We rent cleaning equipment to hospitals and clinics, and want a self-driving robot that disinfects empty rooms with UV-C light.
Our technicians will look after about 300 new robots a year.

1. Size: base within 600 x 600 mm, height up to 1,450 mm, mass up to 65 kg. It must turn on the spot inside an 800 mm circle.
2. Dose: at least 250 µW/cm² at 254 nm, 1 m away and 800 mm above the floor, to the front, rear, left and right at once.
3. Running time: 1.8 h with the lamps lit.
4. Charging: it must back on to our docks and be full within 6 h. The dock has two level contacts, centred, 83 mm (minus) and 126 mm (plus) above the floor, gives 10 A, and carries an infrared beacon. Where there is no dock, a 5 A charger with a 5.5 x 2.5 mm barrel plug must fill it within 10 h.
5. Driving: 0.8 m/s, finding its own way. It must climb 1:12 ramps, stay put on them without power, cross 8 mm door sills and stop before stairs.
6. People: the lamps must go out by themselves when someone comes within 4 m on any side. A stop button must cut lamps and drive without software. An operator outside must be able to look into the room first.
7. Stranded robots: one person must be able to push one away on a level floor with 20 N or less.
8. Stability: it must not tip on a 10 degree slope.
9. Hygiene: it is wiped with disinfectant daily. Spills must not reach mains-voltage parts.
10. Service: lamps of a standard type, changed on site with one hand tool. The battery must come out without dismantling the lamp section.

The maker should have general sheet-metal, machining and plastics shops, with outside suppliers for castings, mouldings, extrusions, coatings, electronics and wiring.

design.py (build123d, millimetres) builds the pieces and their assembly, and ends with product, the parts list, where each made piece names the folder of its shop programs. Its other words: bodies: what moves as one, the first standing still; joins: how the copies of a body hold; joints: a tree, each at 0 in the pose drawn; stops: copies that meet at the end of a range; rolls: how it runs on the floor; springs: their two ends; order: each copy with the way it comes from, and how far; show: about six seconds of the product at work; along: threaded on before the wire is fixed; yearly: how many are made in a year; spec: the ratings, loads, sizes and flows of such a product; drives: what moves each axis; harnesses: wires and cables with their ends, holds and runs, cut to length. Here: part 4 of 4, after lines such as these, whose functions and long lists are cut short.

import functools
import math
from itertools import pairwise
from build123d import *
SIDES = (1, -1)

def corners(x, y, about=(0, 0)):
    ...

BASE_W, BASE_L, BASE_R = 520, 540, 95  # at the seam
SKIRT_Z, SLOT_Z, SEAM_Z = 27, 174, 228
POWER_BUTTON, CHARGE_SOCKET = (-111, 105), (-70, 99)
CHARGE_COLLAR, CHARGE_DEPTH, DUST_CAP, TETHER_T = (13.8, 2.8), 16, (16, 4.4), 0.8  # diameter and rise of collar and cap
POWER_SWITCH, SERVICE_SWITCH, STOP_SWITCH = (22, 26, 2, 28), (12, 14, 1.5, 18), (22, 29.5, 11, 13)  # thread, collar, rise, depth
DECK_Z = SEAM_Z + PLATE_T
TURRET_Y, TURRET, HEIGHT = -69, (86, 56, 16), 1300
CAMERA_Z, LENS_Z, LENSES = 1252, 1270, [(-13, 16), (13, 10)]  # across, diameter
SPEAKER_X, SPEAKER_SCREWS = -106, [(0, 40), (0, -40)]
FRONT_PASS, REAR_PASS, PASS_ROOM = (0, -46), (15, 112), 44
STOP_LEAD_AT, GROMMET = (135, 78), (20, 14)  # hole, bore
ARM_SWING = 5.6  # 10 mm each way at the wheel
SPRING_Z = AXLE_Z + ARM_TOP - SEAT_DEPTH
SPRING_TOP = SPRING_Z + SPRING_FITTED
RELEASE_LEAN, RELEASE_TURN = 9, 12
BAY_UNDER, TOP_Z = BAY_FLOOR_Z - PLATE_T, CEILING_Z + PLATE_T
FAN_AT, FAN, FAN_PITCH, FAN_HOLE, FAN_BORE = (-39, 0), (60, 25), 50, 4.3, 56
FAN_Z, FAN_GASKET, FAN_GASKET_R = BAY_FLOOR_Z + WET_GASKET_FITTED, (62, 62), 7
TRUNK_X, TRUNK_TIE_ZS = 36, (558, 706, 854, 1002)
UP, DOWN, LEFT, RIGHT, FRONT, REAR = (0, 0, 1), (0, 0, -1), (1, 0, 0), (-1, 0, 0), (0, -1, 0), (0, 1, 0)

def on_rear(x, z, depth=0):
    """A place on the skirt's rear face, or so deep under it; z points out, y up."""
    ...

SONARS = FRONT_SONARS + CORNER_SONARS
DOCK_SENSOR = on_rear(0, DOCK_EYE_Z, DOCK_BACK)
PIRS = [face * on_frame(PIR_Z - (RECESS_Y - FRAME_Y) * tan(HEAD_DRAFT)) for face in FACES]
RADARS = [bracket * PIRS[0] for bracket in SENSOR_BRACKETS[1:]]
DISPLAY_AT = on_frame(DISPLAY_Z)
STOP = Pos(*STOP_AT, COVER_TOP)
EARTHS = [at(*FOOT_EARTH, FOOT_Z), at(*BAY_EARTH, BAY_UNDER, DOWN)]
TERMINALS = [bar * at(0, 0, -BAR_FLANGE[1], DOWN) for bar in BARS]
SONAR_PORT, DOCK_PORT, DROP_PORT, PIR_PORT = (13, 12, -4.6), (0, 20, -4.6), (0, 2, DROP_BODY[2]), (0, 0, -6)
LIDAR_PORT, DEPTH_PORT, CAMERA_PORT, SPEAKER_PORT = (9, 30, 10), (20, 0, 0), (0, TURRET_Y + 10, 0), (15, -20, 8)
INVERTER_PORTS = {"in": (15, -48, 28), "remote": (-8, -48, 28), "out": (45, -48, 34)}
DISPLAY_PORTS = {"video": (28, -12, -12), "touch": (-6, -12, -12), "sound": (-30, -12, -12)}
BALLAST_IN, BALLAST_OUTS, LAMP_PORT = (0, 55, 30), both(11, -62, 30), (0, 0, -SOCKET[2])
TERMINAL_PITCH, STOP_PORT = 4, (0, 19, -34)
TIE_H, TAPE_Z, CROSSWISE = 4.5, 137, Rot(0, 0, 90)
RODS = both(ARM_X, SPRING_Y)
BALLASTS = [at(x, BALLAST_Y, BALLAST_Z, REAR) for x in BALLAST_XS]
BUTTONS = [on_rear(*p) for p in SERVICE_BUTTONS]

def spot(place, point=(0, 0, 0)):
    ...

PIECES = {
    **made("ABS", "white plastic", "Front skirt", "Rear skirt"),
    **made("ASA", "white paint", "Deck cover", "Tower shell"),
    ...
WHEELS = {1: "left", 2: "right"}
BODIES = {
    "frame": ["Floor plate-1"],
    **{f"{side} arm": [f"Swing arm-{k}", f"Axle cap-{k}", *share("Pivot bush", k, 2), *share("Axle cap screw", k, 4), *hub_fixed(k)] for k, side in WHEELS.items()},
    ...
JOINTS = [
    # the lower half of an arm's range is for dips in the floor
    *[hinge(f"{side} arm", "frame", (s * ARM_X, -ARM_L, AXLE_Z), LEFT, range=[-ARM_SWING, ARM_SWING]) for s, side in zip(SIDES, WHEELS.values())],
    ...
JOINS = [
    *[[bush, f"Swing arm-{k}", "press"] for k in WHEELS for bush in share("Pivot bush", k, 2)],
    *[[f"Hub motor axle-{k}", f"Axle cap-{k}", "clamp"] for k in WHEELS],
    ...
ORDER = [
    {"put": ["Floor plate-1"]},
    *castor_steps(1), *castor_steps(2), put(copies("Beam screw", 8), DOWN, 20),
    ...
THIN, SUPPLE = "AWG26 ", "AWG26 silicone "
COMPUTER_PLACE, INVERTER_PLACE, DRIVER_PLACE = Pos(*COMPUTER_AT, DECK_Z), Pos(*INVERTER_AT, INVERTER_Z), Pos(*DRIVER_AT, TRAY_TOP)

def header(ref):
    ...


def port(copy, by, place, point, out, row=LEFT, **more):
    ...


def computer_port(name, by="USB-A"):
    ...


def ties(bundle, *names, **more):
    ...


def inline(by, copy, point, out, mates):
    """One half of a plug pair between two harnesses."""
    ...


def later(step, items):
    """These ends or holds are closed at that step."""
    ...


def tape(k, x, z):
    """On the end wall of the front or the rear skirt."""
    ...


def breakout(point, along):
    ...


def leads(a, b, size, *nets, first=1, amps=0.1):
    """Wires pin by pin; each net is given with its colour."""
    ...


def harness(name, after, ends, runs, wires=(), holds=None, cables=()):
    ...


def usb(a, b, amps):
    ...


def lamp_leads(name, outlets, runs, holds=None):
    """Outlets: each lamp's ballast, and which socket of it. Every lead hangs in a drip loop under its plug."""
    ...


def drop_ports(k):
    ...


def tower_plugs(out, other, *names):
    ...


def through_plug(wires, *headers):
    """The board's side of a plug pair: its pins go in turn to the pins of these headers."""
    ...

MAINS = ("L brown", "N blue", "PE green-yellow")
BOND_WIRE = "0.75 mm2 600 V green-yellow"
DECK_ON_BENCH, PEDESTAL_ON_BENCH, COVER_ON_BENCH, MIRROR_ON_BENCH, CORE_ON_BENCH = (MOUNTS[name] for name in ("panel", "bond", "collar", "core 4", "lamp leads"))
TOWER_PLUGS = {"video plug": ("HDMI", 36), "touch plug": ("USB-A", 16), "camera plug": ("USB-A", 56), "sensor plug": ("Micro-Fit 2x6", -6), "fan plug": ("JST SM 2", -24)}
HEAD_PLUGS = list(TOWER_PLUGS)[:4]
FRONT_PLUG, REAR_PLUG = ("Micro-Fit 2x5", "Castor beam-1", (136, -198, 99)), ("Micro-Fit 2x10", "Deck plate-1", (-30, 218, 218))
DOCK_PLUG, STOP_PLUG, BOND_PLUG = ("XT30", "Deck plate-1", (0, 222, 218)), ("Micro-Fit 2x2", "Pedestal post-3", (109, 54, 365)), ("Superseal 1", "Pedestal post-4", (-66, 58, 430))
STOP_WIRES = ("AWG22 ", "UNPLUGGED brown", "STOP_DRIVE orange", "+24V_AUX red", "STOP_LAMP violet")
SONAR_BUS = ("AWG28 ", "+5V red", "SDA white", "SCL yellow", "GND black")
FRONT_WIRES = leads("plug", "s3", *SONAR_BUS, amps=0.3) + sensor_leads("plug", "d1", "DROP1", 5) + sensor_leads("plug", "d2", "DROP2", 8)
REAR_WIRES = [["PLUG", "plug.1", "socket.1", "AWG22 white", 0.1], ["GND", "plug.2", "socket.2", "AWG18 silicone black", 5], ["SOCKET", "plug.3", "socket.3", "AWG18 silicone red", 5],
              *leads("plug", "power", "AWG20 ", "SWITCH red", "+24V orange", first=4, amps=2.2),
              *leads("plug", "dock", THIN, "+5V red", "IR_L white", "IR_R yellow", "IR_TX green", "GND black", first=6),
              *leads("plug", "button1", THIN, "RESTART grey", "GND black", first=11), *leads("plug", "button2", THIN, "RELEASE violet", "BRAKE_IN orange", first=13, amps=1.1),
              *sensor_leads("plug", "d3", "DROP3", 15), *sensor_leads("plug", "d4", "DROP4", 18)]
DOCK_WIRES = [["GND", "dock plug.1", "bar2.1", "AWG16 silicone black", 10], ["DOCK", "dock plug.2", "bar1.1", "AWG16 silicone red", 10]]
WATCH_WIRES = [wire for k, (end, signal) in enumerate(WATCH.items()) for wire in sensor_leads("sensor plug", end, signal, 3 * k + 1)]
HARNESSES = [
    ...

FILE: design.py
    harness("Inverter supply", "@tray",
            {"board": header("J2"), "enable": header("J7"),
             **later("Inverter-1", {"inverter": port("Inverter-1", "XT60", INVERTER_PLACE, INVERTER_PORTS["in"], FRONT, RIGHT),
                                    "remote": port("Inverter-1", "JST PH 2", INVERTER_PLACE, INVERTER_PORTS["remote"], FRONT)})},
            [["board", 60, "y", 48, "inverter"], ["enable", 85, "y"], ["y", 62, "remote"]],
            leads("board", "inverter", "AWG12 silicone ", "GND black", "LAMPS red", amps=19) + leads("enable", "remote", THIN, "ENABLE white", "GND black"),
            {"y": breakout((*REAR_PASS, SEAM_Z), UP)}),
    harness("Ballast supply", PEDESTAL_ON_BENCH,
            {"inverter": port("Inverter-1", "Mini-Fit 2x2", INVERTER_PLACE, INVERTER_PORTS["out"], FRONT, after="@pedestal"),
             "foot": port("Foot plate-1", "ring M4", EARTHS[0], (0, 0, 0), REAR, UP), "plug": inline(*BOND_PLUG, DOWN, "Bay bond.plug"),
             **{f"b{k}": port(f"Lamp ballast-{k}", "spring", place, BALLAST_IN, UP, RIGHT, pitch=TERMINAL_PITCH) for k, place in enumerate(BALLASTS, 1)}},
            [["inverter", 140, "b1", 85, "b2", 85, "b3", 100, "bond", 47, "plug"], ["inverter", 85, "foot"]],
            [*(wire for a, b, first in (("inverter", "b1", 1), ("b1", "b2", 4), ("b2", "b3", 4)) for wire in leads(a, b, "0.75 mm2 600 V ", *MAINS, first=first, amps=1.6)),
             ["PE", "inverter.4", "foot.1", BOND_WIRE], ["PE", "b3.6", "plug.1", BOND_WIRE]], ties(2.6, "bond")),
    harness("Bay bond", CORE_ON_BENCH,
            {"bays": port("Bay floor-1", "ring M4", EARTHS[1], (0, 0, 0), RIGHT, UP), **later("@core", {"plug": inline(*BOND_PLUG, UP, "Ballast supply.plug")})},
            [["bays", 75, "plug"]], [["PE", "plug.1", "bays.1", BOND_WIRE]]),
    harness("Stop lead", DECK_ON_BENCH,
            {"board": {**header("J8"), "after": "@deck"}, **later("@pedestal", {"plug": inline(*STOP_PLUG, DOWN, "Stop button.plug")})},
            [{"via": ["board", 95, "stop lead", 140, [*STOP_LEAD_AT, DECK_Z], "stop post", 39, "plug"], "cover": "braid"}],
            leads("board", "plug", *STOP_WIRES, amps=0.15), {**ties(4.5, "stop lead"), **ties(4.5, "stop post", after="@pedestal")}),
    harness("Stop button", COVER_ON_BENCH,  # it comes up through the collar, and is plugged in the open once the cover is down
            {"stop": port("Emergency stop contacts-1", "ferrule", STOP, STOP_PORT, REAR, pins={str(k): spot(STOP * Pos(STOP_PORT), (x, 0, z)) for k, (z, x) in enumerate(corners(5, 5), 1)}),
             **later("Foot ring-1", {"plug": inline(*STOP_PLUG, UP, "Stop lead.plug")})},
            [{"via": ["stop", 135, [205, 50, 280], [180, 15, 305], "collar", 115, [122, 5, 355], [112, 35, 395], "plug"], "cover": "braid"}],
            leads("plug", "stop", *STOP_WIRES, amps=0.15), ties(4.5, "collar")),
    lamp_leads("Front lamps", {1: (2, 1), 2: (2, 2)},
               [run for k, s in enumerate(SIDES, 1) for run in ([f"lamp {k}", 115, [s * 16, -55, 474], "lamp leads"], ["lamp leads", 150, [s * 11, 55, 430], [s * 11, 42, 398], f"plug {k}"])],
               ties(4.5, "lamp leads")),
    *(lamp_leads(f"Lamp {k}", {k: outlet}, [[f"lamp {k}", 145, [s * 32, 70, 420], [s * 38, 46, 398], f"plug {k}"]]) for k, s, outlet in ((3, -1, (3, 1)), (4, 1, (1, 2)))),
    *(lamp_leads(f"Lamp {k}", {k: outlet}, [[f"lamp {k}", 150, [s * 112, 20, 420], [s * 85, 33, 400], f"plug {k}"]]) for k, s, outlet in ((5, 1, (1, 1)), (6, -1, (3, 2)))),
    harness("Riser", DECK_ON_BENCH,
            later("@pedestal", {"board": header("J12"), "pc video": computer_port("video", "HDMI"), "pc touch": computer_port("touch"), "pc camera": computer_port("camera"),
                                **tower_plugs(DOWN, "Head", *HEAD_PLUGS), **tower_plugs(DOWN, "Fan", "fan plug")}),
            [{"via": ["board", 105, "deck rear", 90, "deck", 140, [-2, -38, 236], "riser"], "cover": "braid"}, *(["pc " + name, 125, "riser"] for name in ("video", "touch", "camera")),
             *(["riser", length, name] for name, length in zip(TOWER_PLUGS, (57, 68, 68, 94, 102)))],
            through_plug(WATCH_WIRES, ("board", 12)) + leads("board", "fan plug", THIN, "+24V_AUX red", "FAN black", first=13),
            {**ties(5, "deck rear", "deck"), **ties(9.9, "riser", after="@pedestal")},
            [{"kind": "HDMI cable", "d": 4.5, "from": "pc video", "to": "video plug"}, usb("pc touch", "touch plug", 0.8), usb("pc camera", "camera plug", 0.3)]),
    harness("Head", MIRROR_ON_BENCH,
            later("Speaker-1", {**tower_plugs(UP, "Riser", *HEAD_PLUGS), "video": port("Display-1", "HDMI", DISPLAY_AT, DISPLAY_PORTS["video"], DOWN),
                                "touch": port("Display-1", "USB-C", DISPLAY_AT, DISPLAY_PORTS["touch"], DOWN), "camera": port("Head camera-1", "USB-C", Pos(0, 0, CAMERA_Z), CAMERA_PORT, DOWN),
                                **{f"p{k}": port(f"Person sensor-{k}", "JST PH 3", place, PIR_PORT, DOWN) for k, place in enumerate(PIRS, 1)},
                                **{f"r{k}": port(f"Person radar-{k}", "JST PH 3", place, PIR_PORT, DOWN) for k, place in enumerate(RADARS, 1)}}),
            [*([name, length, "foot"] for name, length in zip(HEAD_PLUGS, (51, 63, 63, 89))),
             {"via": ["foot", 81, "core 1", 149, "core 2", 149, "core 3", 149, "core 4", 79, "top"], "cover": "braid"},
             ["top", 125, [32, -15, 1140], "video"], ["top", 130, [8, -22, 1140], "touch"], ["top", 80, "neck", 120, "camera"],
             ["top", 85, [22, -52, 1106], "p1"], ["top", 150, [24, 10, 1110], "p2"], ["top", 130, [62, -26, 1104], "r1"], ["top", 125, [12, -40, 1098], "radar", 105, [-105, -25, 1090], "r2"]],
            WATCH_WIRES,
            {**ties(9.9, "core 1", "core 2", "core 3", "core 4"), **ties(3.8, "neck", after="Speaker-1"), **ties(2.4, "radar", after="Speaker-1"),
             **{name: breakout((TRUNK_X, -36, z), UP) for name, z in (("foot", 480), ("top", 1080))}},
            [{"kind": "HDMI cable", "d": 4.5, "from": "video plug", "to": "video"}, usb("touch plug", "touch", 0.8), usb("camera plug", "camera", 0.3)]),
    harness("Fan", "@core",
            {**tower_plugs(UP, "Riser", "fan plug"), "fan": port("Fan frame-1", "lead", Pos(*FAN_AT, FAN_Z), (FAN[0] / 2, 0, 18), LEFT, REAR, pitch=1.2)},
            [{"via": ["fan plug", 158, [29, -22, 504], "fan"], "cover": "twisted"}], leads("fan plug", "fan", THIN, "+24V_AUX red", "FAN black")),
    harness("Speaker", "Speaker-1",
            {"display": port("Display-1", "JST PH 2", DISPLAY_AT, DISPLAY_PORTS["sound"], DOWN),
             "speaker": port("Speaker-1", "lead", Pos(SPEAKER_X, 0, TOP_Z), SPEAKER_PORT, LEFT, REAR, pitch=1.2)},
            [{"via": ["display", 145, "speaker"], "cover": "twisted"}], leads("display", "speaker", THIN, "SOUND+ red", "SOUND- black", amps=0.9)),
    harness("Front lead", "@tray", {"board": header("J13"), "plug": inline(*FRONT_PLUG, REAR, "Front skirt.plug")},
            [{"via": ["board", 105, "front post", 58, "cage side", 95, "front plug", 29, "plug"], "cover": "braid"}],
            through_plug(FRONT_WIRES, ("board", 10)), ties(4, "front post", "cage side", "front plug")),
    harness("Front skirt", "Sonar screw-8",
            {**later("@front skirt", {"plug": inline(*FRONT_PLUG, FRONT, "Front lead.plug")}), **drop_ports(1),
             **{f"s{k}": port(f"Sonar-{k}", "JST PH 4", place, SONAR_PORT, REAR) for k, place in enumerate(SONARS, 1)}},
            [{"via": ["plug", 220, [150, -218, 135], [185, -200, 152], [205, -232, 148], "front skirt"], "cover": "braid"},  # with slack to draw the skirt out and reach the plug
             ["front skirt", 150, [150, -245, 120], "s3", 100, "t1", 62, "s1", 120, "t2", 90, "s2", 90, "t3", 70, "s4"],
             ["front skirt", 105, [126, -256, 104], "low 1", 70, "d1"], ["front skirt", 152, "across", 102, "high 2", 100, "low 2", 70, "d2"]],
            FRONT_WIRES + [wire for a, b in pairwise(("s3", "s1", "s2", "s4")) for wire in leads(a, b, *SONAR_BUS, amps=0.3)],
            {**ties(4, "front skirt"), "t1": tape(1, 150, 120), "t2": tape(1, 0, 131), "t3": tape(1, -150, 120),
             "across": tape(1, 0, TAPE_Z), "high 2": tape(1, -100, TAPE_Z), **{f"low {k}": tape(1, s * 160, 72) for k, s in enumerate(SIDES, 1)}}),
    harness("Rear lead", DECK_ON_BENCH,
            {**later("@deck", {"dock": header("J17"), "charge": header("J4"), "switch": header("J5"), "signals": header("J6")}),
             "plug": inline(*REAR_PLUG, FRONT, "Rear panel.plug"), "dock plug": inline(*DOCK_PLUG, FRONT, "Charging bars.dock plug")},
            [["charge", 80, "panel", 36, "plug"], ["switch", 80, "panel"], ["signals", 105, "panel"], ["dock", 80, "panel"], ["panel", 55, "dock plug"]],
            through_plug(REAR_WIRES, ("charge", 3), ("switch", 2), ("signals", 15)) + through_plug(DOCK_WIRES, ("dock", 2)), ties(8.8, "panel")),
    harness("Charging bars", "Charging bar-2",
            {**later("@rear skirt", {"dock plug": inline(*DOCK_PLUG, REAR, "Rear lead.dock plug")}),
             **{f"bar{k}": port(f"Charging bar-{k}", "ring M4", place * Rot(0, 0, -s * 30), (0, 0, 0), RIGHT, UP) for k, (s, place) in enumerate(zip(SIDES, TERMINALS), 1)}},
            [["dock plug", 220, [40, 246, 208], [85, 232, 170], [66, 225, 115], "bars", 38, "bar1"], ["bars", 38, "bar2"]],  # with slack to draw the skirt out and reach the plug
            DOCK_WIRES, ties(5.8, "bars")),
    harness("Rear panel", "Power switch nut-1",
            {**later("@rear skirt", {"plug": inline(*REAR_PLUG, REAR, "Rear lead.plug")}), **drop_ports(2),
             "power": port("Power switch-1", "solder", on_rear(*POWER_BUTTON), (0, 0, -POWER_SWITCH[3]), DOWN, pitch=8),
             "socket": port("Charge socket-1", "solder", on_rear(*CHARGE_SOCKET), (0, 0, -CHARGE_DEPTH), DOWN, pitch=4),
             "dock": port("Dock sensor-1", "JST PH 5", DOCK_SENSOR, DOCK_PORT, REAR),
             **{f"button{k}": port(f"Service switch-{k}", "solder", place, (0, 0, -SERVICE_SWITCH[3]), DOWN, pitch=5) for k, place in enumerate(BUTTONS, 1)}},
            [{"via": ["plug", 220, [-75, 245, 208], [-100, 235, 170], "dock block"], "cover": "braid"},  # with slack to draw the skirt out and reach the plug
             *(["dock block", length, end] for end, length in (("power", 150), ("socket", 115), ("dock", 90), ("button1", 100), ("button2", 120))),
             *(["dock block", length, f"high {k}", 95, f"low {k}", 70, f"d{k}"] for k, length in ((3, 120), (4, 150)))],
            REAR_WIRES,
            {**ties(7.6, "dock block"), **{f"{name} {k}": tape(2, s * x, z) for k, s in enumerate(SIDES, 3) for name, x, z in (("high", 110, TAPE_Z), ("low", 160, 72))}}),
]

product = {
    "name": "UV-C disinfection robot",
    "yearly": 300,
    "pieces": PIECES,
    "bodies": BODIES,
    "joins": JOINS,
    "joints": JOINTS,
    "stops": [{"joint": f"{side} arm", "at": end, "between": [f"Swing arm-{k}", f"Bump stop-{k + n}"]} for k, side in WHEELS.items() for end, n in ((-ARM_SWING, 0), (ARM_SWING, 2))]
    + [{"joint": f"{side} release", "at": end, "between": [f"Hub motor release ring-{k}", f"Hub motor brake-{k}"]} for k, side in WHEELS.items() for end in (0, RELEASE_TURN)],
    "springs": [{"copy": f"Suspension spring-{k}", "from": ["frame", [*RODS[k - 1], SPRING_TOP]], "to": [f"{side} arm", [*RODS[k - 1], SPRING_Z]]} for k, side in WHEELS.items()],
    "drives": [  # the wheels' speed is the controller's limit, 0.8 m/s; a 1:12 ramp asks 1.6 N m of each brake
        *[{"joint": f"{side} wheel", "by": [f"Hub motor stator-{k}", f"Hub motor magnets-{k}"], "rated": 4, "peak": 10, "speed": 655, "brake": True} for k, side in WHEELS.items()],
        {"joint": "fan", "by": ["Fan frame-1", "Fan rotor-1"], "rated": 0.002, "peak": 0.004, "speed": 25000},
    ],
    "rolls": {"along": list(FRONT), "wheels": [[f"{side} wheel", f"Tyre-{k}"] for k, side in WHEELS.items()] + [[f"castor {k}", f"Castor wheel-{k}"] for k in range(1, 5)]},
    "harnesses": HARNESSES,
    "order": ORDER,
    "show": [
        {"move": {"roll": 600, "fan": 1440}, "seconds": 1.5},
        {"move": {"fan": 3600}, "light": True, "seconds": 2},
        {"move": {"roll": 1100, "fan": 5040}, "seconds": 1.5},
        {"move": {"fan": 7200}, "light": True, "seconds": 2},
        {"move": {"roll": 900, "fan": 8640, **{f"swivel {k}": 180 for k in range(1, 5)}}, "seconds": 1.5},
    ],
    "spec": {"size": [BASE_W, BASE_L, HEIGHT], "grams": 55000, "volts": 25.2, "watts": 450, "run_hours": 1.8},
}
